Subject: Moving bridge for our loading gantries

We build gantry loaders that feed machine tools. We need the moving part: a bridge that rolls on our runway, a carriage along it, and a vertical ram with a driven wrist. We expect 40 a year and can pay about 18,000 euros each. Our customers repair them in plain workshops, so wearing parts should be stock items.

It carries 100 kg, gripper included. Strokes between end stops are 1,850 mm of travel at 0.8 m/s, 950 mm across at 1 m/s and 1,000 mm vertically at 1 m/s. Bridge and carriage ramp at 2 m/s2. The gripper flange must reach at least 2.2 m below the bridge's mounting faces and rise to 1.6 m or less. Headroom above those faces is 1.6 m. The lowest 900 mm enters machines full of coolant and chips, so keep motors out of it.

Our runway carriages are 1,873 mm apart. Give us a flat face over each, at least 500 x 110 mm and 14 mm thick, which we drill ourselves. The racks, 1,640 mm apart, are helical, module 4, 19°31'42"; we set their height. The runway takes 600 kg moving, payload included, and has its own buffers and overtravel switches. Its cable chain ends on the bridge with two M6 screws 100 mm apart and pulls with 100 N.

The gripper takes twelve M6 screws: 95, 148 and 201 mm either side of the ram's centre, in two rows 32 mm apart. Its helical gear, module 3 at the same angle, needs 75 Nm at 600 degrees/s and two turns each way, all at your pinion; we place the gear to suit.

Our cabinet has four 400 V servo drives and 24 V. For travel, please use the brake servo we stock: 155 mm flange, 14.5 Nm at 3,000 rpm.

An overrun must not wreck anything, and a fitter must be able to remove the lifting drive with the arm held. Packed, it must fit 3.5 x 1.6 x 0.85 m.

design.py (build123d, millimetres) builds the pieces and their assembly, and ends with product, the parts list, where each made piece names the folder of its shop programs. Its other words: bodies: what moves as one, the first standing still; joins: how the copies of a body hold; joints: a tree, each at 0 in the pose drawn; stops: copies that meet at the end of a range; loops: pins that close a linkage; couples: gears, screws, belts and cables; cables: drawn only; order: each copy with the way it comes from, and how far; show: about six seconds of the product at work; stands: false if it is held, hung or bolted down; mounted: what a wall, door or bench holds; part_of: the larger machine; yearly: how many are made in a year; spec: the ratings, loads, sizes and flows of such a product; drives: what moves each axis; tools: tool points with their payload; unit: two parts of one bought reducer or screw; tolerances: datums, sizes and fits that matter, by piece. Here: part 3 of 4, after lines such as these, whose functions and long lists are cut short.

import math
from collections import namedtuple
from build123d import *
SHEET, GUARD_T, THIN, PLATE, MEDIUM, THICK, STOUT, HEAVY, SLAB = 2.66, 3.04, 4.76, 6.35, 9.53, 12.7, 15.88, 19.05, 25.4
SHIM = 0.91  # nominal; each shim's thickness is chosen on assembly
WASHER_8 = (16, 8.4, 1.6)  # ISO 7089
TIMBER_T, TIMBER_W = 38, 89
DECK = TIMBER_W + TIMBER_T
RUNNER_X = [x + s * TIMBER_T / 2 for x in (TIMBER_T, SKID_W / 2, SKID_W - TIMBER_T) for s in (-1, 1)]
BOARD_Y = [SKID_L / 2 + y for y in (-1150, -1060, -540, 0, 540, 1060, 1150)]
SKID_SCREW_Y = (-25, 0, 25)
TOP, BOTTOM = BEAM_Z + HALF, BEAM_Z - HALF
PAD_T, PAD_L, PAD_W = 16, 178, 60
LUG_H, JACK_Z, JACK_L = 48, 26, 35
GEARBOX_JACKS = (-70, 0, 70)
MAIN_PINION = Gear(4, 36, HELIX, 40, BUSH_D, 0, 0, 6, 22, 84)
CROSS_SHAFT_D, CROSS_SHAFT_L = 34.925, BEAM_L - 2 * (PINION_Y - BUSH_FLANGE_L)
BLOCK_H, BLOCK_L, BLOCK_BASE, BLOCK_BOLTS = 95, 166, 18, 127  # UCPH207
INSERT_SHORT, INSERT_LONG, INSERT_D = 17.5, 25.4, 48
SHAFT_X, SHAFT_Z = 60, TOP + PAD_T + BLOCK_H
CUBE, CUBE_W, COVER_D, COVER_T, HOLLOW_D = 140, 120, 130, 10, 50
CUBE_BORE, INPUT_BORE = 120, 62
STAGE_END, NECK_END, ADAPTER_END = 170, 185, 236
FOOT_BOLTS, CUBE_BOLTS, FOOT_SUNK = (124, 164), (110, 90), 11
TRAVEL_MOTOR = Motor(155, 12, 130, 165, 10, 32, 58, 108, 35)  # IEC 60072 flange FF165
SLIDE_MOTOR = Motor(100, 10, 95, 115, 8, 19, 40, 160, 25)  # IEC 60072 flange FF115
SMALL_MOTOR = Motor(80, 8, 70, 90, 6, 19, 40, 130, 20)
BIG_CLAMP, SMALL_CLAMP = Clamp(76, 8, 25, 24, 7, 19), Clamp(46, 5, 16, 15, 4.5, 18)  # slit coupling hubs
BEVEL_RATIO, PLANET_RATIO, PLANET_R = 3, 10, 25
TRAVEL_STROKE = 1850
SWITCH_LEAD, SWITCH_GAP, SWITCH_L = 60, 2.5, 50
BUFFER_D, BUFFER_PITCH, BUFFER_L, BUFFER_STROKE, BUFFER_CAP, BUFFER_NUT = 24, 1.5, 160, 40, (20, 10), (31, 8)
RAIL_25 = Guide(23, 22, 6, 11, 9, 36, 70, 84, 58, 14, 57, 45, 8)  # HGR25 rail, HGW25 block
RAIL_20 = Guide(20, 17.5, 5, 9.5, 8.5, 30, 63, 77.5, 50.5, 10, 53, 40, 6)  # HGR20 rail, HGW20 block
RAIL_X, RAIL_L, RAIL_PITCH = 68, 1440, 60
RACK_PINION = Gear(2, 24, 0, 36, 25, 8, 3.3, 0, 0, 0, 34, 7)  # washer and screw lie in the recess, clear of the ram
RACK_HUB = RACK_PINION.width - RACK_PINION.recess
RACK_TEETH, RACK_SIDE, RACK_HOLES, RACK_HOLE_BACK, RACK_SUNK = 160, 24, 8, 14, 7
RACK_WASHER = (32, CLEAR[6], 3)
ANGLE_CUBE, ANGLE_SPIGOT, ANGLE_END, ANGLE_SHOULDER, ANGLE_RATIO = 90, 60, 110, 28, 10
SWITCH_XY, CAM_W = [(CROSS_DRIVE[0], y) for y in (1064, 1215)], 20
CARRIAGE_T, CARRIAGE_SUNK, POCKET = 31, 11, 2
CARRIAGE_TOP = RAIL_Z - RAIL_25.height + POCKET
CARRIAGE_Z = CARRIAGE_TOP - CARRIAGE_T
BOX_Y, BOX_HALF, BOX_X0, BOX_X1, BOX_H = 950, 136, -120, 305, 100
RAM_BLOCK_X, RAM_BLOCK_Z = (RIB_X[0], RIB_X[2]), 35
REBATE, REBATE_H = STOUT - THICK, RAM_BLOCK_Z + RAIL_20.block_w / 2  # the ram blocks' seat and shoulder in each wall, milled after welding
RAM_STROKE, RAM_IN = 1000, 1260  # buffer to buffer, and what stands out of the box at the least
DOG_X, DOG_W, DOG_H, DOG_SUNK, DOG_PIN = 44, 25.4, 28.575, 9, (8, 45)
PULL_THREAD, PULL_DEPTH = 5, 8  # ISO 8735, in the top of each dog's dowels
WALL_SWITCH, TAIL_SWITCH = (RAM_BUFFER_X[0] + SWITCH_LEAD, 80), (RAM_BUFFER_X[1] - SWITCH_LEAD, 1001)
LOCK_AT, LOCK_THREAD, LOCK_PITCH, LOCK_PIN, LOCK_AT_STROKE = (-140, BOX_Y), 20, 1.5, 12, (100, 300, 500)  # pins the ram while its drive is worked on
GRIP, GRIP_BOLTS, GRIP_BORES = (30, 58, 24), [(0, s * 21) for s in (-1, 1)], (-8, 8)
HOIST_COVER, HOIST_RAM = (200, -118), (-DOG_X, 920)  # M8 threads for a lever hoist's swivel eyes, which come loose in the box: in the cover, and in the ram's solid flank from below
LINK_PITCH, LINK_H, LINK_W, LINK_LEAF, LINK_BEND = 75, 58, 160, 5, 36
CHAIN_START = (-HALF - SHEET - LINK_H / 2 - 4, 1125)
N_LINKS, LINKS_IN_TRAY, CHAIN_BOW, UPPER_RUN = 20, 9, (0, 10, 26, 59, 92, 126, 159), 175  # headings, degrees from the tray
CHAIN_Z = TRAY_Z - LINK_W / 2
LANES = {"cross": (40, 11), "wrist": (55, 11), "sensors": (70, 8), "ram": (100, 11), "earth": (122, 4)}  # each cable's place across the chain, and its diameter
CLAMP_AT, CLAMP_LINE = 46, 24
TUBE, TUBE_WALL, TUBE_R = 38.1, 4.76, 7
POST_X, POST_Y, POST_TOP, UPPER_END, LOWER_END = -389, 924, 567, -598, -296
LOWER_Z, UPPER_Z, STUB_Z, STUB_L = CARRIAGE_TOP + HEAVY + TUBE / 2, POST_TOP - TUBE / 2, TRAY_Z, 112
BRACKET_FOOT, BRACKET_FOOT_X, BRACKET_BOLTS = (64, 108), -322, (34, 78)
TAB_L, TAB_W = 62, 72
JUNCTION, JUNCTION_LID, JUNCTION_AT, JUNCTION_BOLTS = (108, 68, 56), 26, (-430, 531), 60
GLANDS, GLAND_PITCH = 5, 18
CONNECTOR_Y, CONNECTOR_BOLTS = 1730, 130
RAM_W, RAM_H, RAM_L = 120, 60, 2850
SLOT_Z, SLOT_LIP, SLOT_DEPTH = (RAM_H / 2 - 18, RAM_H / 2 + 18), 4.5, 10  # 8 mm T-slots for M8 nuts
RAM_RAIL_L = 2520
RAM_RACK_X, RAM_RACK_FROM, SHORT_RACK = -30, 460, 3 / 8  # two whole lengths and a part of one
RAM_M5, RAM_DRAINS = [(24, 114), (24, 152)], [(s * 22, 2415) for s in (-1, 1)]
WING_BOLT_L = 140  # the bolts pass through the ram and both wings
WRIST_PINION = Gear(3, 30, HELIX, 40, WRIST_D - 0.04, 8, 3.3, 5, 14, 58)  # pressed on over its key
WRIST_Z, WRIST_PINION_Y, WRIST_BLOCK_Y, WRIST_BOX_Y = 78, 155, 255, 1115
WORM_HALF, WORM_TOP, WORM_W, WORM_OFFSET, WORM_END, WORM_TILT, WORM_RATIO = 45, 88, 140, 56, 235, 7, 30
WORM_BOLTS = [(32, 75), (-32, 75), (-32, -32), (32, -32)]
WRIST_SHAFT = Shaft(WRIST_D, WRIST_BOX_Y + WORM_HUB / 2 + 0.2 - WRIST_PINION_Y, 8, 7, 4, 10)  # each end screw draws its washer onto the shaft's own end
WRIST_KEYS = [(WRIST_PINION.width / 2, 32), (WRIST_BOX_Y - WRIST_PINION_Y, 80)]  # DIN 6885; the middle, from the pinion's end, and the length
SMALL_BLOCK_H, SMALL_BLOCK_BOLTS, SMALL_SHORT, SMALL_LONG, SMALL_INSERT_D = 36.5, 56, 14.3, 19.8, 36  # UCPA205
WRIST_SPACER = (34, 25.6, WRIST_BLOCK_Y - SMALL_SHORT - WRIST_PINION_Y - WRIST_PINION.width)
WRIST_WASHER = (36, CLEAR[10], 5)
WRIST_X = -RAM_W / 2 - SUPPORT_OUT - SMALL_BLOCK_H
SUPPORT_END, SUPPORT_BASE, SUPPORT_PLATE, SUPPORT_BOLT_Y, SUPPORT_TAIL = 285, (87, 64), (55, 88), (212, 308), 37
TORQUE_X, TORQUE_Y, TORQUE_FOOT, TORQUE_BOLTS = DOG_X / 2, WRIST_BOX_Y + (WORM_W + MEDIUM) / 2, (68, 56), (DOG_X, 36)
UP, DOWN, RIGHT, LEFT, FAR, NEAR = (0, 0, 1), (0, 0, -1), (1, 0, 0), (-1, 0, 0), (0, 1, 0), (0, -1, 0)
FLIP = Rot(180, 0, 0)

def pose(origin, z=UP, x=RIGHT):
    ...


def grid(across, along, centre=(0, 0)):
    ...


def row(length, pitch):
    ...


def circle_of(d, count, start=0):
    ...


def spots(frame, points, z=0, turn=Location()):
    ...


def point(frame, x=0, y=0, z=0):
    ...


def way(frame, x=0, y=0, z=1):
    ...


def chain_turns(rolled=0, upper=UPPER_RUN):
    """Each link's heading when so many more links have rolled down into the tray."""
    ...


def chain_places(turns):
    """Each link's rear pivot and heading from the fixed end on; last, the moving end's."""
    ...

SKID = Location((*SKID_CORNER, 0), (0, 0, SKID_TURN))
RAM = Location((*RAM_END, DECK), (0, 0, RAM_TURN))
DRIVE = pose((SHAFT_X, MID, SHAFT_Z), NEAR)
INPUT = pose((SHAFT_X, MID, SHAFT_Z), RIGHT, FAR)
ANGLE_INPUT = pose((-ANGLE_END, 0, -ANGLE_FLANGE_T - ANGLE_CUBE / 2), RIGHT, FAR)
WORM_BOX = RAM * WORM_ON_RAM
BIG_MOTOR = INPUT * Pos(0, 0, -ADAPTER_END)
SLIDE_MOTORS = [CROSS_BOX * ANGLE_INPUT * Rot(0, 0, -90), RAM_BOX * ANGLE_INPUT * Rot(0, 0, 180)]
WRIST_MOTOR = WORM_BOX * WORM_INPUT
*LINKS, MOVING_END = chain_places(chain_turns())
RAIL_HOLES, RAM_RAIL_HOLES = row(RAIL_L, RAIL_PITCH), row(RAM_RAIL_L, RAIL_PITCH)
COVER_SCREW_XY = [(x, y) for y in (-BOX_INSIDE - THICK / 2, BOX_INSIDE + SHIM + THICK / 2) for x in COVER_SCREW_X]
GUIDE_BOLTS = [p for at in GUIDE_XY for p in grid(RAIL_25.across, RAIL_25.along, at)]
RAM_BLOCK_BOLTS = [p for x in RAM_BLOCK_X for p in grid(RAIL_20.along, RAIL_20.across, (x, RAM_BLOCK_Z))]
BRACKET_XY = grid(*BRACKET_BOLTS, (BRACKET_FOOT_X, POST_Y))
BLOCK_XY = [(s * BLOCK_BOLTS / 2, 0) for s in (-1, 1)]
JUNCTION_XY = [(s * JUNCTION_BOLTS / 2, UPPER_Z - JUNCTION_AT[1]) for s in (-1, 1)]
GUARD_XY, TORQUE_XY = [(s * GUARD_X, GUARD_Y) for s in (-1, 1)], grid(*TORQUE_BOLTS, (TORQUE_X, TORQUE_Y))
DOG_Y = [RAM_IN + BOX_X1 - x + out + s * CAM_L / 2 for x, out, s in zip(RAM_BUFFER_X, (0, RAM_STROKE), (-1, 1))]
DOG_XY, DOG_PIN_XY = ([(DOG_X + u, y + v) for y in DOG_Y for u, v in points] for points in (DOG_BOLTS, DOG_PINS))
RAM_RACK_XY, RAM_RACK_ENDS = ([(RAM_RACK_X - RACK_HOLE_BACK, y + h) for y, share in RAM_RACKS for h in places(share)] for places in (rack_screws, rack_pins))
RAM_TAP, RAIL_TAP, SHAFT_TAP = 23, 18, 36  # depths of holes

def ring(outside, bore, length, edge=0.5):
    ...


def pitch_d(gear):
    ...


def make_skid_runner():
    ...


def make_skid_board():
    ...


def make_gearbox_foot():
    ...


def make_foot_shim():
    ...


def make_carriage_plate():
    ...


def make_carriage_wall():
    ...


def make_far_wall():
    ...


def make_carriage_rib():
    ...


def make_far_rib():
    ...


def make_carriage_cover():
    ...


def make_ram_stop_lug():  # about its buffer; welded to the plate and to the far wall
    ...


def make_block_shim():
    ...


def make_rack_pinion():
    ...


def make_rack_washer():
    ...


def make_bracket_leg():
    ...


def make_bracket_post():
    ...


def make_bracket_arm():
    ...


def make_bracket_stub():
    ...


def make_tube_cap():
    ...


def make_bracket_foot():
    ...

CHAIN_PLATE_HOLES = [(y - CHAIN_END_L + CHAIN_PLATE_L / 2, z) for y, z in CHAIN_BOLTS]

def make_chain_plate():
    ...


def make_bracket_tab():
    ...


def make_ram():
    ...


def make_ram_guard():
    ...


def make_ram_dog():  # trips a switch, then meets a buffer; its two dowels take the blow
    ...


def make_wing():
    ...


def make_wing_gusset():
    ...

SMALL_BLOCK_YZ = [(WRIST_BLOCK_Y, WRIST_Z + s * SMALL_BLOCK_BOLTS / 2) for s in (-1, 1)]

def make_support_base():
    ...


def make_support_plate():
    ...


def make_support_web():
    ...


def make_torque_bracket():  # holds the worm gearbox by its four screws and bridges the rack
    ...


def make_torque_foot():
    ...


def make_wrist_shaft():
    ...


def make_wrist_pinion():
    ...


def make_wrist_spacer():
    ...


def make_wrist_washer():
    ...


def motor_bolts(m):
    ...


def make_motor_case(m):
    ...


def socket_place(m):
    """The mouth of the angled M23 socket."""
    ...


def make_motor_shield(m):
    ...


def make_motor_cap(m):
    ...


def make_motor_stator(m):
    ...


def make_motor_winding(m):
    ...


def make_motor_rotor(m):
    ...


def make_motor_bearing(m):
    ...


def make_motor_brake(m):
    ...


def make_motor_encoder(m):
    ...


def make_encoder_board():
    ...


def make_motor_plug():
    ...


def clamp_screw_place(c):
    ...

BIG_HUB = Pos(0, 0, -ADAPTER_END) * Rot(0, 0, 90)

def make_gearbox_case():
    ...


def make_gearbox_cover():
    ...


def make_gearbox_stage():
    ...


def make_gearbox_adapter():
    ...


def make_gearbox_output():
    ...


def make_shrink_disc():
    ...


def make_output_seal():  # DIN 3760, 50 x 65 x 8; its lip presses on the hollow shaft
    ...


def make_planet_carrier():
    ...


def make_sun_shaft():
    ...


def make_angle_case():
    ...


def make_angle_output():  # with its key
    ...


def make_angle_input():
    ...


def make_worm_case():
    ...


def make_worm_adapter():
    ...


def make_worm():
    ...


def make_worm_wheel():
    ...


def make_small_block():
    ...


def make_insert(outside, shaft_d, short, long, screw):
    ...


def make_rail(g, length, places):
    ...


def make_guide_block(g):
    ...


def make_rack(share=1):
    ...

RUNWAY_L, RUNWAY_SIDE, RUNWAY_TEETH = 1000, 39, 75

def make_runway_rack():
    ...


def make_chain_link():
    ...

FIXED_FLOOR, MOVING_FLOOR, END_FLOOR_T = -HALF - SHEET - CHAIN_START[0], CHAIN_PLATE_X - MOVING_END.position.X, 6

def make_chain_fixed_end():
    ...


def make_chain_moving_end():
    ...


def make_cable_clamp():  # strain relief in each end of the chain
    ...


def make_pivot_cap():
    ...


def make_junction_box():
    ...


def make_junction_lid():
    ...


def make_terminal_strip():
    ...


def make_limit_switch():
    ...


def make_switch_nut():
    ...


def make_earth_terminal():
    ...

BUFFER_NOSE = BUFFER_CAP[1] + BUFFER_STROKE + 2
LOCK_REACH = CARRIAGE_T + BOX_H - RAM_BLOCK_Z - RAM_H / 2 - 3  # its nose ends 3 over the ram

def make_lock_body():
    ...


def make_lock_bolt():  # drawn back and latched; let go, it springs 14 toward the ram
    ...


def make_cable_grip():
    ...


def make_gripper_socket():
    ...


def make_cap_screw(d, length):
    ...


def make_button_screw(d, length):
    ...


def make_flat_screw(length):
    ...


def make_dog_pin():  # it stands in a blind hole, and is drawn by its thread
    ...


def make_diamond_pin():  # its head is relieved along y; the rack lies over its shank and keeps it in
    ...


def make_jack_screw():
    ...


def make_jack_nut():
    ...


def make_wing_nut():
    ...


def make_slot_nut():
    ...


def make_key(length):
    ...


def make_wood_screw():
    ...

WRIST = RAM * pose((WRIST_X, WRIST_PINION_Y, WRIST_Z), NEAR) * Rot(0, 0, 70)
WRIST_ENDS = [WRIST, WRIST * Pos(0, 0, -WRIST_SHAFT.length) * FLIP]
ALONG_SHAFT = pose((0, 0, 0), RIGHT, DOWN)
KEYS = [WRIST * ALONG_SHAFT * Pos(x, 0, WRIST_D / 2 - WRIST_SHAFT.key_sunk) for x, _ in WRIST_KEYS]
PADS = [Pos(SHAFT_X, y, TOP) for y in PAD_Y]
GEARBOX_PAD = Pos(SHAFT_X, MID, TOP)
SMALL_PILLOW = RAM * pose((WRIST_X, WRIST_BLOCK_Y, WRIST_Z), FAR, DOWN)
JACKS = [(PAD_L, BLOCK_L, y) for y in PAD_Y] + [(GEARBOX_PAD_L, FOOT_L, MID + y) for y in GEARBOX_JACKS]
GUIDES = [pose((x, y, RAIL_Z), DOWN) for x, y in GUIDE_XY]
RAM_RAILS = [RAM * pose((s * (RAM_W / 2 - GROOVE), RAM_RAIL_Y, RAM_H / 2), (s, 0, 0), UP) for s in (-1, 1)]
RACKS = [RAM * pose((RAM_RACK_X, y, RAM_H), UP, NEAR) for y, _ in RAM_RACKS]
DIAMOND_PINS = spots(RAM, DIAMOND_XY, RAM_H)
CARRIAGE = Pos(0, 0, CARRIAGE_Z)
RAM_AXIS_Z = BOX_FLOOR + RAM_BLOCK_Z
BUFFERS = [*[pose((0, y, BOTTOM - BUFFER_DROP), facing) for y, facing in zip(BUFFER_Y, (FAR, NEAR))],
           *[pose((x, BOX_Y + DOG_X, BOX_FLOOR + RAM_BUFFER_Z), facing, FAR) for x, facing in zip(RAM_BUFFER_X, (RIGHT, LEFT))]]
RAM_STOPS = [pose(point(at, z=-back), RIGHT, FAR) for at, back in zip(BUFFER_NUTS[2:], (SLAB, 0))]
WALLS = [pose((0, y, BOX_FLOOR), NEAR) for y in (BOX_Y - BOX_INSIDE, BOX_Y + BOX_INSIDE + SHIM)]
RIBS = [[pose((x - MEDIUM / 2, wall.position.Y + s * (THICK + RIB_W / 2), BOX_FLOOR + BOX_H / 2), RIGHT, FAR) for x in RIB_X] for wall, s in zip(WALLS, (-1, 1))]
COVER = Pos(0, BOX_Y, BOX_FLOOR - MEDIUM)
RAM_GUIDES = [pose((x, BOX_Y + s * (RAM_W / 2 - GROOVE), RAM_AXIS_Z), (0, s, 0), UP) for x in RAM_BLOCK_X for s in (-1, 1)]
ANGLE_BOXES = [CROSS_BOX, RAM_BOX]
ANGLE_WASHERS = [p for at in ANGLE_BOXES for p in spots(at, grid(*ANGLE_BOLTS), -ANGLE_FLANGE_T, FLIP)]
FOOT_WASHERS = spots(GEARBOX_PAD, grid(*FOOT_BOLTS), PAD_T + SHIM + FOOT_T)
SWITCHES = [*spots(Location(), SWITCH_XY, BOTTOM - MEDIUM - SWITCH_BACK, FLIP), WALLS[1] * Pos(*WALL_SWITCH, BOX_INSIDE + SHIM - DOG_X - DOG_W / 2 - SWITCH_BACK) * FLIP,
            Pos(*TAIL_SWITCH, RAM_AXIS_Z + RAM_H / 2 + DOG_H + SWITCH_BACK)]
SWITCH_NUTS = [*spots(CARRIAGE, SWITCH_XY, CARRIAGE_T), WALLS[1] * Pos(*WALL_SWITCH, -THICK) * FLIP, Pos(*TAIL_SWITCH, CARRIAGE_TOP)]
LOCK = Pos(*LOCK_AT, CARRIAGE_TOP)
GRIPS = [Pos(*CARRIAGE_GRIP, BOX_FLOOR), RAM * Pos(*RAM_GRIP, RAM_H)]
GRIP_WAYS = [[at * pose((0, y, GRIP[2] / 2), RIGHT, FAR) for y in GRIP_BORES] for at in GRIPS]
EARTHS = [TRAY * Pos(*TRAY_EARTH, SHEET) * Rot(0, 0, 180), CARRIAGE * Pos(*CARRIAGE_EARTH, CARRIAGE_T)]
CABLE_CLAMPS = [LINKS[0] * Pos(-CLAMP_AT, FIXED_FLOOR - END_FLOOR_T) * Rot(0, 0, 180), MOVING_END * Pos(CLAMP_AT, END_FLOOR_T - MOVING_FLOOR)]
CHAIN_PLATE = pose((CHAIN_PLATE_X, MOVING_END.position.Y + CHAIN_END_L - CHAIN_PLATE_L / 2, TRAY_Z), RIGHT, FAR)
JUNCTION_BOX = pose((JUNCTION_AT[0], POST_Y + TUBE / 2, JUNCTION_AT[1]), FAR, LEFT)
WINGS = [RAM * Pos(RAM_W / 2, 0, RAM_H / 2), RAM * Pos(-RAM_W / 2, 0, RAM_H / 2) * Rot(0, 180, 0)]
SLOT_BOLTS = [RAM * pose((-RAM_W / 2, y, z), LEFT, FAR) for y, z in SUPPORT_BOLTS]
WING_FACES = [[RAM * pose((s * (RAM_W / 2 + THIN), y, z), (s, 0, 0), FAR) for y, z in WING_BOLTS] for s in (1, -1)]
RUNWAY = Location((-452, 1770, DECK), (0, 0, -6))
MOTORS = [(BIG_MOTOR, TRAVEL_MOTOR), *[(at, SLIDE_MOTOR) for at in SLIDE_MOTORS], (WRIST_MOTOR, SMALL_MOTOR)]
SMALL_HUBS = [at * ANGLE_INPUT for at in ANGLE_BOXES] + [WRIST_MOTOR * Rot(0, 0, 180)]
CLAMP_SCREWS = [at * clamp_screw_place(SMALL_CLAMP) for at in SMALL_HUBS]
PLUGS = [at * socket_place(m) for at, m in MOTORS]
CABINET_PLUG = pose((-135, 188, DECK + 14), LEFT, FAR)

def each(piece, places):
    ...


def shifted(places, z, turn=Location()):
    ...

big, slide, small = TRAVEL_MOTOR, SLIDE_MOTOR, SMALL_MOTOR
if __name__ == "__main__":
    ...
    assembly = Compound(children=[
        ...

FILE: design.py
        *each(make_cap_screw(14, 35), [p for pad in PADS for p in spots(pad, BLOCK_XY, PAD_T + BLOCK_BASE + 2.5)]),  # Block screw
        *each(make_jack_screw(), [pose((SHAFT_X + work / 2 + JACK_L, y, TOP + JACK_Z), RIGHT, FAR) for _, work, y in JACKS]),  # Jack screw
        *each(make_jack_nut(), [pose((SHAFT_X + pad / 2 + THICK, y, TOP + JACK_Z), RIGHT, FAR) for pad, _, y in JACKS]),  # Jack nut
        GEARBOX_PAD * Pos(0, 0, PAD_T) * make_foot_shim(),  # Foot shim-1
        GEARBOX_PAD * Pos(0, 0, PAD_T + SHIM) * make_gearbox_foot(),  # Gearbox foot-1
        *each(ring(*WASHER_8, 0.1), FOOT_WASHERS),  # Foot washer
        *each(make_cap_screw(8, 40), shifted(FOOT_WASHERS, WASHER_8[2])),  # Foot screw
        *each(make_cap_screw(10, 30), spots(GEARBOX_PAD, grid(*CUBE_BOLTS), PAD_T + SHIM + FOOT_SUNK, FLIP)),  # Gearbox screw
        DRIVE * make_gearbox_case(),  # Gearbox case-1
        *each(make_gearbox_cover(), [DRIVE, DRIVE * FLIP]),  # Gearbox cover
        *each(ring(80, HOLLOW_D, 20), shifted([DRIVE, DRIVE * FLIP], 40)),  # Output bearing
        *each(make_output_seal(), shifted([DRIVE, DRIVE * FLIP], CUBE_W / 2 + 1)),  # Output seal
        DRIVE * make_gearbox_output(),  # Gearbox output-1
        DRIVE * make_shrink_disc(),  # Shrink disc-1
        INPUT * make_gearbox_stage(),  # Gearbox stage-1
        INPUT * make_gearbox_adapter(),  # Gearbox adapter-1
        *each(ring(INPUT_BORE, 30, 17), [INPUT * Pos(0, 0, z) for z in (-87, -116)]),  # Carrier bearing
        INPUT * make_planet_carrier(),  # Planet carrier-1
        *each(ring(39.6, 12, 22), spots(INPUT, circle_of(2 * PLANET_R, 3), -151)),  # Planet
        INPUT * Pos(0, 0, -202) * ring(80, 50, 16),  # Input bearing-1
        INPUT * make_sun_shaft(),  # Sun shaft-1
        INPUT * BIG_HUB * clamp_screw_place(BIG_CLAMP) * make_cap_screw(BIG_CLAMP.screw, BIG_CLAMP.length),  # Travel clamp screw-1
        BIG_MOTOR * make_motor_case(big),  # Travel motor case-1
        BIG_MOTOR * make_motor_shield(big),  # Travel motor shield-1
        BIG_MOTOR * make_motor_cap(big),  # Travel motor cap-1
        BIG_MOTOR * make_motor_stator(big),  # Travel motor stator-1
        BIG_MOTOR * make_motor_winding(big),  # Travel motor winding-1
        BIG_MOTOR * make_motor_rotor(big),  # Travel motor rotor-1
        *each(make_motor_bearing(big), [BIG_MOTOR * Pos(0, 0, z) for z in (-16, -big.case_l - 14)]),  # Travel motor bearing
        BIG_MOTOR * Pos(0, 0, -big.case_l - 32) * make_motor_brake(big),  # Travel motor brake-1
        BIG_MOTOR * Pos(0, 0, -big.case_l - 40) * make_motor_encoder(big),  # Travel motor encoder-1
        BIG_MOTOR * Pos(0, 0, -big.case_l - 56) * make_encoder_board(),  # Travel motor board-1
        *each(make_cap_screw(10, 30), spots(BIG_MOTOR, motor_bolts(big), -big.flange, FLIP)),  # Travel flange screw
        *each(make_motor_plug(), PLUGS),  # Motor plug
        CABINET_PLUG * make_motor_plug(),  # Cabinet plug-1

        Pos(0, BOX_Y, CARRIAGE_Z) * make_carriage_plate(),  # Carriage plate-1
        WALLS[0] * make_carriage_wall(),  # Carriage wall-1
        WALLS[1] * make_far_wall(),  # Far wall-1
        *each(make_carriage_rib(), RIBS[0]),  # Carriage rib
        *each(make_far_rib(), RIBS[1]),  # Far rib
        *each(make_ram_stop_lug(), RAM_STOPS),  # Ram stop lug
        COVER * make_carriage_cover(),  # Carriage cover-1
        *each(make_flat_screw(20), spots(COVER, COVER_SCREW_XY, 0, FLIP)),  # Cover screw
        LOCK * make_lock_body(),  # Lock body-1
        LOCK * make_lock_bolt(),  # Lock bolt-1
        *each(make_cable_grip(), GRIPS),  # Cable grip
        *each(make_cap_screw(6, 35), [p for at in GRIPS for p in spots(at, GRIP_BOLTS, GRIP[2])]),  # Grip screw
        GRIP_WAYS[0][1] * make_gripper_socket(),  # Gripper socket-1
        *each(make_guide_block(RAIL_25), GUIDES),  # Cross block

        *each(make_cap_screw(8, 30), spots(CARRIAGE, GUIDE_BOLTS, CARRIAGE_SUNK, FLIP)),  # Cross block screw
        *each(make_guide_block(RAIL_20), RAM_GUIDES),  # Ram block
        *each(make_block_shim(), spots(WALLS[1], [(x, RAM_BLOCK_Z) for x in RAM_BLOCK_X])),  # Block shim
        *each(make_cap_screw(6, 20), spots(WALLS[0], RAM_BLOCK_BOLTS, THICK) + spots(WALLS[1], RAM_BLOCK_BOLTS, -THICK, FLIP)),  # Ram block screw
        *each(make_angle_case(), ANGLE_BOXES),  # Angle gearbox case
        *each(make_angle_output(), ANGLE_BOXES),  # Angle gearbox output
        *each(make_angle_input(), SMALL_HUBS[:2]),  # Angle gearbox input
        *each(make_cap_screw(SMALL_CLAMP.screw, SMALL_CLAMP.length), CLAMP_SCREWS),  # Small clamp screw
        *each(ring(*WASHER_8, 0.1), ANGLE_WASHERS),  # Angle gearbox washer
        *each(make_cap_screw(8, 25), shifted(ANGLE_WASHERS, WASHER_8[2])),  # Angle gearbox screw
        *each(make_rack_pinion(), shifted(ANGLE_BOXES, ANGLE_SHOULDER)),  # Rack pinion
        *each(make_rack_washer(), shifted(ANGLE_BOXES, ANGLE_SHOULDER + RACK_HUB)),  # Rack washer
        *each(make_button_screw(6, 16), shifted(ANGLE_BOXES, ANGLE_SHOULDER + RACK_HUB + RACK_WASHER[2])),  # Pinion screw
        *each(make_motor_case(slide), SLIDE_MOTORS),  # Slide motor case
        *each(make_motor_shield(slide), SLIDE_MOTORS),  # Slide motor shield
        *each(make_motor_cap(slide), SLIDE_MOTORS),  # Slide motor cap
        *each(make_motor_stator(slide), SLIDE_MOTORS),  # Slide motor stator
        *each(make_motor_winding(slide), SLIDE_MOTORS),  # Slide motor winding
        *each(make_motor_rotor(slide), SLIDE_MOTORS),  # Slide motor rotor
        *each(make_motor_bearing(slide), [at * Pos(0, 0, z) for at in SLIDE_MOTORS for z in (-16, -slide.case_l - 14)]),  # Slide motor bearing
        *each(make_motor_brake(slide), shifted(SLIDE_MOTORS, -slide.case_l - 32)),  # Slide motor brake
        *each(make_motor_encoder(slide), shifted(SLIDE_MOTORS, -slide.case_l - 40)),  # Slide motor encoder
        *each(make_encoder_board(), shifted(SLIDE_MOTORS, -slide.case_l - 56)),  # Slide motor board
        *each(make_cap_screw(8, 25), [p for at in SLIDE_MOTORS for p in spots(at, motor_bolts(slide), -slide.flange, FLIP)]),  # Slide flange screw
        *each(make_limit_switch(), SWITCHES),  # Limit switch
        *each(make_switch_nut(), SWITCH_NUTS),  # Switch nut
        *each(make_earth_terminal(), EARTHS),  # Earth terminal
        *each(make_button_screw(6, 12), shifted(EARTHS, 1)),  # Earth screw

        Pos(BRACKET_FOOT_X, POST_Y, CARRIAGE_TOP) * make_bracket_foot(),  # Bracket foot-1
        pose((POST_X, POST_Y, LOWER_Z), NEAR) * make_bracket_leg(),  # Bracket leg-1
        pose((POST_X, POST_Y, LOWER_Z), NEAR, UP) * make_bracket_post(),  # Bracket post-1
        pose((UPPER_END, POST_Y, UPPER_Z), NEAR) * make_bracket_arm(),  # Bracket arm-1
        pose((POST_X, POST_Y - TUBE / 2, STUB_Z), UP, NEAR) * make_bracket_stub(),  # Bracket stub-1
        *each(make_tube_cap(), [pose((LOWER_END, POST_Y, LOWER_Z), RIGHT, FAR), pose((UPPER_END, POST_Y, UPPER_Z), LEFT, FAR), pose((POST_X, POST_Y - TUBE / 2 - STUB_L, STUB_Z), NEAR)]),  # Tube cap
        Pos(UPPER_END + TAB_L / 2, POST_Y + (TUBE - TAB_W) / 2, POST_TOP - TUBE - THIN) * make_bracket_tab(),  # Bracket tab-1
        CHAIN_PLATE * make_chain_plate(),  # Chain plate-1
        *each(make_cap_screw(8, 35), spots(CARRIAGE, BRACKET_XY, CARRIAGE_T + HEAVY)),  # Bracket screw
        JUNCTION_BOX * make_junction_box(),  # Junction box-1
        JUNCTION_BOX * make_junction_lid(),  # Junction lid-1
        JUNCTION_BOX * make_terminal_strip(),  # Terminal strip-1
        *each(make_button_screw(4, 10), spots(JUNCTION_BOX, JUNCTION_XY, 3)),  # Junction screw
        LINKS[0] * make_chain_fixed_end(),  # Chain fixed end-1
        *each(make_chain_link(), LINKS),  # Chain link
        MOVING_END * make_chain_moving_end(),  # Chain moving end-1
        *each(make_cable_clamp(), CABLE_CLAMPS),  # Cable clamp
        *each(make_pivot_cap(), [at * side for at in [*LINKS, MOVING_END] for side in (Location(), Pos(0, 0, LINK_W) * FLIP)]),  # Pivot cap
        *each(make_cap_screw(6, 12), spots(CHAIN_PLATE, CHAIN_PLATE_HOLES, -END_FLOOR_T, FLIP)),  # Chain screw

        RAM * make_ram(),  # Ram-1
        *each(make_rail(RAIL_20, RAM_RAIL_L, RAM_RAIL_HOLES), RAM_RAILS),  # Ram rail
        *each(make_cap_screw(5, 20), [at * Pos(0, y, RAIL_20.h - RAIL_20.head_h) for at in RAM_RAILS for y in RAM_RAIL_HOLES]),  # Ram rail screw
        *each(make_rack(), RACKS[:2]),  # Rack
        RACKS[2] * make_rack(SHORT_RACK),  # Short rack-1
        *each(make_cap_screw(6, 30), spots(RAM, RAM_RACK_XY, RAM_H + RACK_SIDE - RACK_SUNK)),  # Ram rack screw
        *each(make_diamond_pin(), DIAMOND_PINS),  # Diamond pin
        *each(make_ram_dog(), spots(RAM, [(DOG_X, y) for y in DOG_Y], RAM_H)),  # Ram dog
        *each(make_dog_pin(), spots(RAM, DOG_PIN_XY, RAM_H + DOG_H - DOG_PIN[1])),  # Dog pin
        *each(make_cap_screw(8, 35), spots(RAM, DOG_XY, RAM_H + DOG_H - DOG_SUNK)),  # Dog screw
        *each(make_cap_screw(5, 10), spots(RAM, RAM_M5, RAM_H)),  # Ram top screw
        RAM * make_ram_guard(),  # Ram guard-1
        *each(make_cap_screw(8, 16), spots(RAM, GUARD_XY, RAM_H + GUARD_T)),  # Ram screw
        *each(make_wing(), WINGS),  # Wing
        *each(make_wing_gusset(), [at * Pos(THIN, THIN, -THIN / 2) for at in WINGS]),  # Wing gusset
        *each(make_slot_nut(), shifted(SLOT_BOLTS, -SLOT_LIP)),  # Slot nut
        *each(make_cap_screw(8, WING_BOLT_L), WING_FACES[0]),  # Wing bolt
        *each(make_wing_nut(), WING_FACES[1]),  # Wing nut
        *each(make_cap_screw(8, 25), shifted(SLOT_BOLTS, STOUT)),  # Support screw
        RAM * pose((-RAM_W / 2 - STOUT, SUPPORT_END, 0), RIGHT, FAR) * make_support_base(),  # Support base-1
        RAM * pose((-RAM_W / 2, SUPPORT_END + MEDIUM, 0), NEAR) * make_support_web(),  # Support web-1
        RAM * pose((WRIST_X + SMALL_BLOCK_H, SUPPORT_END - SUPPORT_PLATE[0] / 2, WRIST_Z), RIGHT, FAR) * make_support_plate(),  # Support plate-1
        SMALL_PILLOW * make_small_block(),  # Small pillow block-1
        SMALL_PILLOW * make_insert(SMALL_INSERT_D, WRIST_SHAFT.d, SMALL_SHORT, SMALL_LONG, 6),  # Small insert-1
        *each(make_cap_screw(10, 20), [RAM * pose((WRIST_X + SMALL_BLOCK_H + MEDIUM, y, z), RIGHT, FAR) for y, z in SMALL_BLOCK_YZ]),  # Small block screw
        WRIST * ALONG_SHAFT * make_wrist_shaft(),  # Wrist shaft-1
        KEYS[0] * make_key(WRIST_KEYS[0][1]),  # Wrist key-1
        KEYS[1] * make_key(WRIST_KEYS[1][1]),  # Worm wheel key-1
        WRIST * Pos(0, 0, -WRIST_PINION.width) * make_wrist_pinion(),  # Wrist pinion-1
        WRIST * Pos(0, 0, -WRIST_PINION.width - WRIST_SPACER[2]) * make_wrist_spacer(),  # Wrist spacer-1
        *each(make_wrist_washer(), WRIST_ENDS),  # Wrist washer
        *each(make_cap_screw(10, 30), shifted(WRIST_ENDS, WRIST_WASHER[2])),  # Wrist end screw
        WORM_BOX * make_worm_case(),  # Worm gearbox case-1
        SMALL_HUBS[2] * make_worm_adapter(),  # Worm gearbox adapter-1
        SMALL_HUBS[2] * make_worm(),  # Worm-1
        WRIST * Pos(0, 0, WRIST_PINION_Y - WRIST_BOX_Y) * make_worm_wheel(),  # Worm wheel-1
        WRIST_MOTOR * make_motor_case(small),  # Small motor case-1
        WRIST_MOTOR * make_motor_shield(small),  # Small motor shield-1
        WRIST_MOTOR * make_motor_cap(small),  # Small motor cap-1
        WRIST_MOTOR * make_motor_stator(small),  # Small motor stator-1
        WRIST_MOTOR * make_motor_winding(small),  # Small motor winding-1
        WRIST_MOTOR * make_motor_rotor(small),  # Small motor rotor-1
        *each(make_motor_bearing(small), [WRIST_MOTOR * Pos(0, 0, z) for z in (-16, -small.case_l - 14)]),  # Small motor bearing
        WRIST_MOTOR * Pos(0, 0, -small.case_l - 32) * make_motor_brake(small),  # Small motor brake-1
        WRIST_MOTOR * Pos(0, 0, -small.case_l - 40) * make_motor_encoder(small),  # Small motor encoder-1
        WRIST_MOTOR * Pos(0, 0, -small.case_l - 56) * make_encoder_board(),  # Small motor board-1
        *each(make_cap_screw(6, 20), spots(WRIST_MOTOR, motor_bolts(small), -small.flange, FLIP)),  # Small flange screw
        RAM * Pos(TORQUE_X, TORQUE_Y, RAM_H) * make_torque_foot(),  # Torque foot-1
        RAM * pose((0, TORQUE_Y + MEDIUM / 2, 0), NEAR) * make_torque_bracket(),  # Torque bracket-1
        *each(make_cap_screw(8, 25), spots(WORM_BOX, WORM_BOLTS, -WORM_W / 2 - MEDIUM, FLIP) + spots(RAM, TORQUE_XY, RAM_H + THICK)),  # Torque screw

        RUNWAY * pose((-RUNWAY_SIDE / 2, 0, RUNWAY_SIDE - MAIN_PINION.module), RIGHT, FAR) * make_runway_rack(),  # Runway rack-1
        *each(make_rail(RAIL_25, RUNWAY_L, row(RUNWAY_L, RAIL_PITCH)), [RUNWAY * Pos(s * 40, 0, 0) for s in (-1, 1)]),  # Runway rail
        *each(make_skid_runner(), [SKID * Pos(x, 0, 0) for x in RUNNER_X]),  # Skid runner
        *each(make_skid_board(), [SKID * Pos(0, y, TIMBER_W) for y in BOARD_Y]),  # Skid board
        *each(make_wood_screw(), [SKID * Pos(x, y + v, DECK) for y in BOARD_Y for x in RUNNER_X for v in SKID_SCREW_Y]),  # Skid screw
    ])


ORANGE, YELLOW, DARK, GREY, CAST_GREEN = "#f2582a paint", "#f59a32 paint", "#574f4b paint", "#6b7074 paint", "#56645f paint"
BLACK, STEEL = "#26282b plastic", "mild steel S235"
TRAVEL_SERVO = "brake servo motor 400 V 4.5 kW, 14.5 Nm at 3000 rpm, 155 flange, 24 V brake, absolute encoder, thermal protector"
SLIDE_SERVO = "brake servo motor 400 V 2.8 kW, 6.8 Nm at 4000 rpm, 100 flange, 24 V brake 12 Nm, absolute encoder, thermal protector"
SMALL_SERVO = "brake servo motor 400 V 2 kW, 3.2 Nm at 6000 rpm, 80 flange, 24 V brake, absolute encoder, thermal protector"
MAIN_GEARBOX = "planetary bevel gearbox 30:1, 640 Nm, hollow shaft with shrink disc"
ANGLE_GEARBOX = "hypoid gearbox 10:1, size 90, 140 Nm, slotted output flange, keyed output shaft"
WORM_GEARBOX = "servo worm gearbox 30:1, keyed hollow shaft"
CHAIN = "cable chain 58 x 160, pitch 75, bend radius 125, with strain relief"
JUNCTION_KIT = "junction box IP65 with glands and ten 24 V terminals"
DAMPER = "hydraulic shock absorber M24 x 1.5, 40 stroke, 390 J, adjustable"
PLUNGER = "spring locking plunger M20 x 1.5, pin 12 x 14, long body, with rest position"
MOTOR_PARTS = {"case": (None, "aluminium A380", 2300, 1100, 560), "shield": (None, "aluminium A380", 1300, 600, 400), "cap": (None, "aluminium A380", 350, 130, 70),
               "stator": ("steel", "electrical steel M270-35A", 2600, 2050, 950), "winding": ("copper", "copper", 1900, 1200, 600), "rotor": ("steel", "steel C45", 2900, 1900, 1050),
               "brake": ("blackened steel", "steel C45", 1300, 500, 300), "encoder": ("aluminium", "aluminium 6061-T6", 120, 80, 70), "board": ("green plastic", "FR4", 8, 8, 8),
               "bearing": ("steel", "bearing steel 100Cr6", 260, 120, 80)}


def made(name, finish, material=STEEL, threads=()):
    return {name: {"folder": name.lower().replace(" ", "_"), "material": material, "finish": finish, **({"threads": threads} if threads else {})}}


def bought(what, finish, material, grams, threads=()):
    return {"bought": what, "finish": finish, "material": material, "grams": grams, **({"threads": threads} if threads else {})}


def thread(d, start, end, male=False, pitch=None):
    return {"male": male, "d": d, "pitch": pitch or {5: 0.8, 6: 1, 8: 1.25, 10: 1.5}[d], "from": list(start), "to": list(end)}


def tapped(d, points, z0, z1, frame=Location(), pitch=None):
    return [thread(d, point(frame, x, y, z0), point(frame, x, y, z1), pitch=pitch) for x, y in points]


def clamp_thread(c, frame=Location()):
    return tapped(c.screw, [(0, 0)], -c.seat - 1, -c.length - 2, frame * clamp_screw_place(c))


def copies(name, last, first=1):
    return [f"{name}-{k}" for k in range(first, last + 1)]


def motor_fixed(name, k):
    return [f"{name} {part}-{k}" for part in MOTOR_PARTS if part not in ("rotor", "bearing")] + copies(f"{name} bearing", 2 * k, 2 * k - 1)


def put(names, towards=None, travel=60):
    step = {"put": [names] if isinstance(names, str) else names}
    return {**step, "from": list(towards), "travel": travel} if towards else step


def fit_motor(k):
    """Motor 1 drives the cross slide, 2 the ram and 3 the wrist."""
    size, copy, back = "Small" if k == 3 else "Slide", 1 if k == 3 else k, way(MOTORS[k][0], z=-1)
    return [put([*motor_fixed(f"{size} motor", copy), f"{size} motor rotor-{copy}"], back), put(copies(f"{size} flange screw", 4 * copy, 4 * copy - 3), back, 30),
            put(f"Small clamp screw-{k}", way(CLAMP_SCREWS[k - 1]), 80), put(f"Motor plug-{k + 1}", way(PLUGS[k]), 20)]


def fit_buffer(k):
    return [put([f"Buffer-{k}", f"Buffer rod-{k}"], way(BUFFERS[k - 1]), 110), put(f"Buffer nut-{k}", way(BUFFERS[k - 1]), 120)]


def hinge(name, on, moves, frame, **more):
    return {"name": name, "type": "hinge", "on": on, "moves": moves, "at": point(frame), "axis": way(frame), **more}


def cable(d, finish, *runs):
    """Runs of (body, points); the cable heads from each point's forerunner to its follower."""
    stations = [(body, Vector(*p)) for body, points in runs for p in points]
    last = len(stations) - 1
    heading = [((stations[min(k + 1, last)][1] - p).normalized() if k < last else Vector()) + ((p - stations[max(k - 1, 0)][1]).normalized() if k else Vector()) for k, (_, p) in enumerate(stations)]
    return {"d": d, "finish": finish, "through": [[body, list(p), list(h.normalized())] for (body, p), h in zip(stations, heading)]}


def from_connector(height):
    return [(CHAIN_START[0] + 10, CONNECTOR_Y - y, CHAIN_Z + height) for y in (22, 80)]


def through_chain(lane):
    height = LANES[lane][0]
    return [("frame", [*from_connector(height), *[point(CABLE_CLAMPS[0], x, CLAMP_LINE, height) for x in (44, 0, -20)]]),
            *[(f"link {k + 1}", [point(at, LINK_PITCH / 2, 0, height)]) for k, at in enumerate(LINKS)],
            ("carriage", [point(CABLE_CLAMPS[1], x, CLAMP_LINE, height) for x in (-20, 0, 24)])]


def from_gland(k):
    """From its terminal through a gland under the junction box, and on beside the carriage's tail."""
    x, low, depth, y = row(GLANDS * GLAND_PITCH, GLAND_PITCH)[k], -JUNCTION[1] / 2, JUNCTION[2] / 2, 1046 + 8 * k
    return [point(JUNCTION_BOX, x, -6, 23), point(JUNCTION_BOX, x, low + 8, depth), point(JUNCTION_BOX, x, low - 20, depth), (-400, y - 30, 385), (-345, y, 292), (-285, y, 264), (-215, y, 262)]


def through_ribs(z, count):
    """Along the far wall, through so many of its ribs."""
    return [point(rib, 0, z - BOX_H / 2, MEDIUM / 2 + x) for rib in RIBS[1][:count] for x in (-20, 20)]


def through_grip(at):
    return [point(at, z=s * (GRIP[0] / 2 + 3)) for s in (-1, 1)]


def into(place, face, lead):
    return [point(place, z=face + lead), point(place, z=face)]


def link_bends(turns):
    return [b - a for a, b in zip([0, *turns], turns)]


def carriage_at(rolled):
    """The carriage and every link of its chain, when so many links have rolled into the tray."""
    low, high = CHAIN_BOW[-1], 180
    for _ in range(24):
        upper = (low + high) / 2
        end = chain_places(chain_turns(rolled, upper))[-1].position - MOVING_END.position
        low, high = (upper, high) if end.X < 0 else (low, upper)
    bends = zip(link_bends(chain_turns(rolled, upper)), link_bends(chain_turns()))
    return {"cross": round(end.Y, 3), **{f"link {k + 1}": round(now - drawn, 4) for k, (now, drawn) in enumerate(bends)}}


def traverse(start, end):
    """A move of bridge and carriage together, in eighths of a link, with the bridge within its speed and acceleration."""
    step, count, pace = (1 if end > start else -1), 8 * abs(end - start), 20 / 360 * math.pi * pitch_d(MAIN_PINION)
    speed = [min(TRAVEL_SPEED, math.sqrt(2 * ACCELERATION * pace * min(k, count - k))) for k in range(count + 1)]
    return [{"move": {**carriage_at(k / 8), "travel": 20 * k}, "seconds": round(2 * pace / (before + after), 3), "steady": True}
            for k, before, after in zip(range(8 * start + step, 8 * end + step, step), speed, speed[1:])]


def handle(turn):
    """The ram's pinion runs out, the wrist turns the work, and the pinion runs back."""
    return [{"move": {"ram": 600, "wrist": turn}, "seconds": 0.9}, {"move": {"ram": 0}, "seconds": 0.6}]


def degrees_for(stroke, gear):
    return round(360 * stroke / (math.pi * pitch_d(gear)))


# The controller holds bridge and carriage to this acceleration. With 100 kg on the ram fully out, the wings then lag 10 mm behind the bridge;
# the ramps are rounded over one period of that swing, 0.42 s, so that none is left at the end of a move.
TRAVEL_SPEED, ACCELERATION = 800, 2000
RAM_MOUTH = [BOX_X1, BOX_Y, RAM_AXIS_Z]  # where the ram's axis leaves the carriage
WINGS_OUT = [BOX_X1 + RAM_IN + RAM_STROKE, BOX_Y, RAM_AXIS_Z]  # the wings' face, with the ram fitted and fully out
TRAVEL_END, RAM_TRAVEL_END = degrees_for(TRAVEL_STROKE / 2, MAIN_PINION), degrees_for(RAM_STROKE / 2, RACK_PINION)
LINK_BENDS = link_bends(chain_turns())
BRACKET = ["Bracket foot-1", "Bracket leg-1", "Bracket post-1", "Bracket arm-1", "Bracket stub-1", *copies("Tube cap", 3), "Bracket tab-1", "Chain plate-1"]
GEARBOX = ["Gearbox case-1", *copies("Gearbox cover", 2), *copies("Output bearing", 2), *copies("Output seal", 2), "Gearbox output-1", "Shrink disc-1", "Gearbox stage-1", "Gearbox adapter-1",
           *copies("Carrier bearing", 2), "Planet carrier-1", *copies("Planet", 3), "Input bearing-1", "Sun shaft-1"]
RAM_X, RAM_NEAR, RAM_FAR, RAM_LEFT = way(RAM, 1, 0, 0), way(RAM, 0, -1, 0), way(RAM, 0, 1, 0), way(RAM, -1, 0, 0)
RAM_RAIL_SCREWS = copies("Ram rail screw", 2 * len(RAM_RAIL_HOLES))
SKID_SCREWS = len(BOARD_Y) * len(RUNNER_X) * len(SKID_SCREW_Y)
BOX = ["Carriage plate-1", "Carriage wall-1", "Far wall-1", *copies("Carriage rib", 3), *copies("Far rib", 3), *copies("Ram stop lug", 2)]
# MAG fillet welds
WELDS = [*[(name, "Beam-1") for name in [*copies("End cap", 2), *copies("End plate", 2), *copies("Gusset", 4), *copies("Bearing pad", 4), "Gearbox pad-1", *copies("Rail seat", 2), "Rack seat-1", *copies("Switch cam", 2)]],
         *[(f"Buffer gusset-{k}", f"Buffer {other}-{(k + 1) // 2}") for k in range(1, 5) for other in ("foot", "lug")], *[(f"Buffer lug-{k}", f"Buffer foot-{k}") for k in (1, 2)],
         *[(f"Gusset-{k}", f"End plate-{(k + 1) // 2}") for k in range(1, 5)], *[(f"Jack lug-{k}", f"Bearing pad-{k}") for k in range(1, 5)], ("Gearbox lug-1", "Gearbox pad-1"),
         ("Stop arm-1", "Stop foot-1"), ("Mast-1", "Mast foot-1"), ("Mast head-1", "Mast-1"),
         *[(name, "Carriage plate-1") for name in BOX[1:]], *[(rib, "Carriage wall-1") for rib in copies("Carriage rib", 3)], *[(name, "Far wall-1") for name in (*copies("Far rib", 3), *copies("Ram stop lug", 2))],
         ("Bracket leg-1", "Bracket foot-1"), ("Bracket post-1", "Bracket leg-1"), ("Bracket arm-1", "Bracket post-1"), ("Bracket stub-1", "Bracket post-1"), ("Tube cap-1", "Bracket leg-1"),
         ("Tube cap-2", "Bracket arm-1"), ("Tube cap-3", "Bracket stub-1"), ("Bracket tab-1", "Bracket arm-1"), ("Chain plate-1", "Bracket stub-1"),
         ("Wing gusset-1", "Wing-1"), ("Wing gusset-2", "Wing-2"), ("Support web-1", "Support base-1"), ("Support plate-1", "Support web-1"), ("Support plate-1", "Support base-1"),
         ("Torque bracket-1", "Torque foot-1")]

product = {
    "name": "Gantry robot bridge with carriage and ram",
    "yearly": 40,
    "part_of": "gantry robot runway with its racks and guide carriages",
    "stands": False,
    "mounted": copies("End plate", 2),  # in service the runway's carriages hold them and +x is down; on the skid the bridge only lies there
    "pieces": {
        **{name: entry for piece in ("Beam", "End cap", "End plate", "Gusset", "Bearing pad", "Jack lug", "Gearbox pad", "Rail seat", "Rack seat", "Switch cam", "Buffer foot", "Buffer gusset", "Mast", "Mast foot", "Mast head", "Bracket foot",
                                     "Bracket leg", "Bracket post", "Bracket arm", "Bracket stub", "Tube cap", "Bracket tab", "Chain plate", "Ram guard", "Wing", "Wing gusset") for name, entry in made(piece, ORANGE).items()},
        **{name: entry for piece in ("Chain tray", "Stop foot", "Stop arm", "Support base", "Support web", "Support plate") for name, entry in made(piece, YELLOW).items()},
        **{name: entry for piece in ("Carriage wall", "Carriage rib", "Far rib", "Torque bracket", "Torque foot") for name, entry in made(piece, DARK).items()},
        **{name: entry for piece in ("Gearbox foot", "Rack washer", "Wrist spacer", "Wrist washer") for name, entry in made(piece, "blackened steel").items()},
        **{name: entry for piece in ("Main pinion", "Rack pinion", "Wrist pinion") for name, entry in made(piece, "blackened steel", "case-hardening steel 16MnCr5").items()},
        **made("Gearbox lug", ORANGE, threads=tapped(10, [(y, JACK_Z - LUG_H / 2) for y in GEARBOX_JACKS], THICK, 0)),
        **made("Buffer lug", ORANGE, threads=tapped(BUFFER_D, [(0, 0)], HEAVY, 0, pitch=BUFFER_PITCH)), **made("Ram stop lug", DARK, threads=tapped(BUFFER_D, [(0, 0)], SLAB, 0, pitch=BUFFER_PITCH)),
        **made("Carriage plate", DARK, threads=[t for d, pitch, points in ((12, 1, [*SWITCH_XY, TAIL_SWITCH]), (LOCK_THREAD, LOCK_PITCH, [LOCK_AT])) for t in tapped(d, points, CARRIAGE_T, 0, Pos(0, -BOX_Y), pitch)]),
        **made("Far wall", DARK, threads=tapped(12, [WALL_SWITCH], -THICK, REBATE, pitch=1)),
        **made("Carriage cover", DARK, threads=tapped(8, [HOIST_COVER], 0, MEDIUM)),
        **made("Cross shaft", "chrome", "hardened shaft steel"), **made("Wrist shaft", "chrome", "hardened shaft steel"),
        **made("Ram dog", "zinc steel"), **made("Block shim", "stainless steel", "stainless steel 304"), **made("Foot shim", "stainless steel", "stainless steel 304"),
        **made("Ram", "anodised aluminium", "aluminium 6063-T6", tapped(8, [HOIST_RAM], 0, RAM_TAP)),
        **made("Skid runner", "#a39e98 paint", "spruce"), **made("Skid board", "#a39e98 paint", "spruce"),
        **{f"{name} {part}": bought(what, finish or paint, material, grams[k], [thread(23, point(socket_place(m), z=-14), point(socket_place(m)), True, 1)] if part == "shield" else ())
           for k, (name, what, m, paint) in enumerate((("Travel motor", TRAVEL_SERVO, TRAVEL_MOTOR, GREY), ("Slide motor", SLIDE_SERVO, SLIDE_MOTOR, "#34373c paint"), ("Small motor", SMALL_SERVO, SMALL_MOTOR, "#34373c paint")))
           for part, (finish, material, *grams) in MOTOR_PARTS.items()},
        "Runway socket": bought("M23 signal socket for 16 mm conduit, keyed, 24 V 4 A", "black plastic", "PA6", 30),
        "Motor plug": bought("M23 hybrid plug, keyed, 630 V 30 A", "nickel", "brass C360", 70, [thread(23, (0, 0, -12), (0, 0, 0), pitch=1)]),
        "Cabinet plug": bought("M23 hybrid plug, keyed, 630 V 30 A", "nickel", "brass C360", 70),
        "Gripper socket": bought("M12 cable socket, 8 poles, keyed, 24 V 2 A", "black plastic", "PA6", 15),
        "Cable grip": bought("twin cable clamp for 2 x 11, bolted", BLACK, "PA6", 40),
        "Locking bush": bought("keyless locking bush 35 x 47, self-centring, 790 Nm", "blackened steel", "steel C45", 530),
        "Gearbox case": bought(MAIN_GEARBOX, "aluminium", "aluminium A356", 2600, tapped(10, grid(*CUBE_BOLTS), CUBE / 2, CUBE / 2 - 20, Plane.XZ.location)),
        "Gearbox cover": bought(MAIN_GEARBOX, "steel", "aluminium A356", 600),
        "Output bearing": bought(MAIN_GEARBOX, "steel", "bearing steel 100Cr6", 380),
        "Output seal": bought(MAIN_GEARBOX, "black rubber", "rubber NBR", 15),
        "Gearbox output": bought(MAIN_GEARBOX, "steel", "case-hardening steel 16MnCr5", 2800),
        "Shrink disc": bought(MAIN_GEARBOX, "#55565a paint", "alloy steel 42CrMo4", 1600),
        "Gearbox stage": bought(MAIN_GEARBOX, "aluminium", "aluminium 6061-T6", 2400),
        "Gearbox adapter": bought(MAIN_GEARBOX, "#45484d paint", "aluminium 6061-T6", 1900, tapped(10, motor_bolts(TRAVEL_MOTOR), -ADAPTER_END, 24 - ADAPTER_END)),
        "Carrier bearing": bought(MAIN_GEARBOX, "steel", "bearing steel 100Cr6", 230),
        "Planet carrier": bought(MAIN_GEARBOX, "steel", "case-hardening steel 16MnCr5", 950),
        "Planet": bought(MAIN_GEARBOX, "steel", "case-hardening steel 16MnCr5", 190),
        "Input bearing": bought(MAIN_GEARBOX, "steel", "bearing steel 100Cr6", 260),
        "Sun shaft": bought(MAIN_GEARBOX, "steel", "case-hardening steel 16MnCr5", 1050, clamp_thread(BIG_CLAMP, BIG_HUB)),
        "Angle gearbox case": bought(ANGLE_GEARBOX, "aluminium", "aluminium A356", 2700, tapped(8, motor_bolts(SLIDE_MOTOR), 0, 20, ANGLE_INPUT)),
        "Angle gearbox output": bought(ANGLE_GEARBOX, "steel", "case-hardening steel 16MnCr5", 1450, tapped(6, [(0, 0)], ANGLE_SHOULDER + RACK_HUB - 1, ANGLE_SHOULDER + RACK_HUB - 17)),
        "Angle gearbox input": bought(ANGLE_GEARBOX, "steel", "case-hardening steel 16MnCr5", 500, clamp_thread(SMALL_CLAMP)),
        "Worm gearbox case": bought(WORM_GEARBOX, "aluminium", "aluminium A356", 2600, tapped(8, WORM_BOLTS, -WORM_W / 2, 18 - WORM_W / 2)),

        "Worm gearbox adapter": bought(WORM_GEARBOX, "black paint", "aluminium 6061-T6", 1700, tapped(6, motor_bolts(SMALL_MOTOR), 0, 16)),
        "Worm": bought(WORM_GEARBOX, "steel", "case-hardening steel 16MnCr5", 1250, clamp_thread(SMALL_CLAMP)),
        "Worm wheel": bought(WORM_GEARBOX, "bronze", "phosphor bronze", 1800),
        "Pillow block": bought("pillow block bearing UCPH207-22", CAST_GREEN, "cast iron", 1900),
        "Bearing insert": bought("pillow block bearing UCPH207-22", "steel", "bearing steel 100Cr6", 330, [thread(6, (0, CROSS_SHAFT_D / 2, INSERT_LONG - 4), (0, INSERT_D / 2, INSERT_LONG - 4))]),
        "Small pillow block": bought("pillow block bearing UCPA205-16", CAST_GREEN, "cast iron", 650, tapped(10, [(s * SMALL_BLOCK_BOLTS / 2, 0) for s in (-1, 1)], SMALL_BLOCK_H, SMALL_BLOCK_H - 15, Plane.XZ.location)),
        "Small insert": bought("pillow block bearing UCPA205-16", "steel", "bearing steel 100Cr6", 160, [thread(6, (0, WRIST_SHAFT.d / 2, SMALL_LONG - 4), (0, SMALL_INSERT_D / 2, SMALL_LONG - 4))]),
        "Cross rail": bought("ball rail HGR25 x 1440", "steel", "bearing steel 100Cr6", 4420),
        "Ram rail": bought("ball rail HGR20 x 2520", "steel", "bearing steel 100Cr6", 5570),
        "Runway rail": bought("ball rail HGR25 x 1000", "steel", "bearing steel 100Cr6", 3210),
        "Cross block": bought("linear guide block HGW25CC", "steel", "bearing steel 100Cr6", 560, tapped(8, grid(RAIL_25.across, RAIL_25.along), RAIL_25.height, RAIL_25.height - RAIL_25.flange_t)),
        "Ram block": bought("linear guide block HGW20CC", "steel", "bearing steel 100Cr6", 380, tapped(6, grid(RAIL_20.across, RAIL_20.along), RAIL_20.height, RAIL_20.height - RAIL_20.flange_t)),
        "Rack": bought("hardened rack, module 2, 24 x 24 x 1005", "blackened steel", "steel C45", 4100),
        "Cross rack": bought("hardened rack, module 2, 24 x 24, cut to 1131", "blackened steel", "steel C45", 4610),
        "Short rack": bought("hardened rack, module 2, 24 x 24, cut to 377", "blackened steel", "steel C45", 1540),
        "Runway rack": bought("hardened helical rack, module 4, 39 x 39 x 1000", "blackened steel", "steel C45", 10400),
        "Chain link": bought(CHAIN, BLACK, "PA6-GF30", 150),
        "Chain fixed end": bought(CHAIN, BLACK, "PA6-GF30", 150),
        "Chain moving end": bought(CHAIN, BLACK, "PA6-GF30", 150),
        "Cable clamp": bought(CHAIN, BLACK, "PA6-GF30", 45),
        "Pivot cap": bought(CHAIN, "#f4f0dc plastic", "acetal (POM)", 3),
        "Junction box": bought(JUNCTION_KIT, "#e9e9e2 plastic", "PC", 110),
        "Junction lid": bought(JUNCTION_KIT, "#59626a plastic", "PC", 60),
        "Terminal strip": bought(JUNCTION_KIT, "grey plastic", "PA6", 50),
        "Base connector": bought("modular heavy-duty connector, keyed, 690 V 40 A, in a surface housing", "grey paint", "aluminium A380", 450),
        "Limit switch": bought("inductive proximity sensor M12 x 1, 4 mm range, 24 V", "nickel", "brass C360", 30, [thread(12, (0, 0, 0), (0, 0, -SWITCH_L), True, 1)]),
        "Switch nut": bought("sensor lock nut M12 x 1", "nickel", "brass C360", 4, [thread(12, (0, 0, 0), (0, 0, 4), pitch=1)]),
        "Earth terminal": bought("crimp ring terminal M6 for a 4 mm2 earth wire", "tin", "copper", 2),
        "Conduit clip": bought("conduit holder NW 23", BLACK, "PA6", 14),
        "Tie mount": bought("cable tie saddle", BLACK, "PA6", 3),
        "Buffer": bought(DAMPER, "blackened steel", "steel C45", 300, [thread(BUFFER_D, (0, 0, -BUFFER_NOSE), (0, 0, -BUFFER_L), True, BUFFER_PITCH)]),
        "Buffer rod": bought(DAMPER, "steel", "stainless steel 420", 60),
        "Buffer nut": bought("slotted lock nut M24 x 1.5", "blackened steel", "steel C45", 18, tapped(BUFFER_D, [(0, 0)], 0, BUFFER_NUT[1], pitch=BUFFER_PITCH)),
        "Lock body": bought(PLUNGER, "blackened steel", "steel C45", 130, [thread(LOCK_THREAD, (0, 0, 0), (0, 0, -LOCK_REACH), True, LOCK_PITCH)]),
        "Lock bolt": bought(PLUNGER, "blackened steel", "steel C45", 100),
        "Slot nut": bought("T-slot nut 8, M8", "zinc steel", STEEL, 13, [thread(8, (0, 0, 4), (0, 0, -5))]),
        "Diamond pin": bought("diamond locating pin, shank 8 m6 x 12, small head 5.9 x 10, hardened and ground", "blackened steel", "bearing steel 100Cr6", 6),
        "Dog pin": bought("dowel pin ISO 8735 8 m6 x 45, with M5 pulling thread, hardened and ground", "blackened steel", "bearing steel 100Cr6", 16, tapped(PULL_THREAD, [(0, 0)], DOG_PIN[1], DOG_PIN[1] - PULL_DEPTH)),
        "Worm wheel key": bought("parallel key DIN 6885 A 8 x 7 x 80", "steel", "steel C45", 34),
        "Wrist key": bought("parallel key DIN 6885 A 8 x 7 x 32", "steel", "steel C45", 13),
        # Every screw on a shaft, rail, rack, block or dog goes in with thread locker
        **{name: {"bought": what, "finish": "blackened steel"} for name, what in {
            "Cross rail screw": "ISO4762 M6x20", "Cross rack screw": "ISO4762 M6x25", "Tray screw": "ISO7380 M6x10", "Anchor screw": "ISO4762 M6x16", "Stop screw": "ISO4762 M8x25", "Mast screw": "ISO4762 M8x16",
            "Clip screw": "ISO7380 M5x10", "Buffer screw": "ISO4762 M10x20", "Set screw": "ISO4026 M6x6", "Block washer": "ISO7089 M14", "Block screw": "ISO4762 M14x35", "Jack screw": "ISO4017 M10x35",
            "Jack nut": "ISO4032 M10", "Foot screw": "ISO4762 M8x40", "Gearbox screw": "ISO4762 M10x30", "Travel flange screw": "ISO4762 M10x30", "Cross block screw": "ISO4762 M8x30",
            "Ram block screw": "ISO4762 M6x20", "Angle gearbox screw": "ISO4762 M8x25", "Pinion screw": "ISO7380 M6x16", "Small flange screw": "ISO4762 M6x20", "Bracket screw": "ISO4762 M8x35",
            "Junction screw": "ISO7380 M4x10", "Chain screw": "ISO4762 M6x12", "Ram rail screw": "ISO4762 M5x20", "Ram rack screw": "ISO4762 M6x30", "Ram screw": "ISO4762 M8x16", "Wing bolt": "ISO4762 M8x140",
            "Small block screw": "ISO4762 M10x20", "Wrist end screw": "ISO4762 M10x30", "Torque screw": "ISO4762 M8x25", "Skid screw": "WOOD 5x80",
            "Support screw": "ISO4762 M8x25", "Dog screw": "ISO4762 M8x35", "Earth screw": "ISO7380 M6x12", "Travel clamp screw": "ISO4762 M8x25", "Small clamp screw": "ISO4762 M5x16",
            "Slide flange screw": "ISO4762 M8x25", "Cover screw": "ISO10642 M6x20", "Grip screw": "ISO4762 M6x35", "Ram top screw": "ISO4762 M5x10", "Wing nut": "ISO7040 M8",
            "Foot washer": "ISO7089 M8", "Angle gearbox washer": "ISO7089 M8", "Rack pin": "ISO2338 6x35"}.items()},
    },
    "bodies": {
        "frame": ["Beam-1"],
        "cross shaft": ["Cross shaft-1", *copies("Main pinion", 2), *copies("Locking bush", 2), *copies("Bearing insert", 4), *copies("Set screw", 4), "Gearbox output-1", "Shrink disc-1"],
        "planet carrier": ["Planet carrier-1", *copies("Planet", 3)],
        "travel rotor": ["Travel motor rotor-1", "Sun shaft-1", "Travel clamp screw-1"],
        "carriage": [*BOX, "Carriage cover-1", *copies("Cover screw", len(COVER_SCREW_XY)), *copies("Cross block", 4), *copies("Ram block", 4), "Lock body-1", "Lock bolt-1",
                     *[c for name in ("Buffer", "Buffer rod", "Buffer nut") for c in copies(name, 4, 3)], *copies("Block shim", 2), *copies("Switch nut", 4), "Earth terminal-2", "Earth screw-2",
                     "Cable grip-1", *copies("Grip screw", 2), "Gripper socket-1", *copies("Angle gearbox washer", 8),
                     *copies("Cross block screw", 16), *copies("Ram block screw", 16), *copies("Angle gearbox case", 2), *copies("Angle gearbox screw", 8), *motor_fixed("Slide motor", 1), *motor_fixed("Slide motor", 2),
                     *copies("Slide flange screw", 8), *copies("Motor plug", 3, 2), *copies("Limit switch", 4), *BRACKET, *copies("Bracket screw", 4), "Junction box-1", "Junction lid-1", "Terminal strip-1",
                     *copies("Junction screw", 2), "Chain moving end-1", "Cable clamp-2", *copies("Pivot cap", 2 * N_LINKS + 2, 2 * N_LINKS + 1), *copies("Chain screw", 2)],
        **{f"{axis} pinion": [f"{name}-{k}" for name in ("Angle gearbox output", "Rack pinion", "Rack washer", "Pinion screw")] for k, axis in ((1, "cross"), (2, "ram"))},
        **{f"{axis} rotor": [f"Slide motor rotor-{k}", f"Angle gearbox input-{k}", f"Small clamp screw-{k}"] for k, axis in ((1, "cross"), (2, "ram"))},
        "wrist shaft": ["Wrist shaft-1", "Wrist key-1", "Worm wheel key-1", "Wrist pinion-1", "Wrist spacer-1", *copies("Wrist washer", 2), *copies("Wrist end screw", 2), "Small insert-1", "Set screw-5", "Worm wheel-1"],
        "wrist rotor": ["Small motor rotor-1", "Worm-1", "Small clamp screw-3"],
        **{f"link {k}": [f"Chain link-{k}", *copies("Pivot cap", 2 * k, 2 * k - 1)] for k in range(1, N_LINKS + 1)},
    },
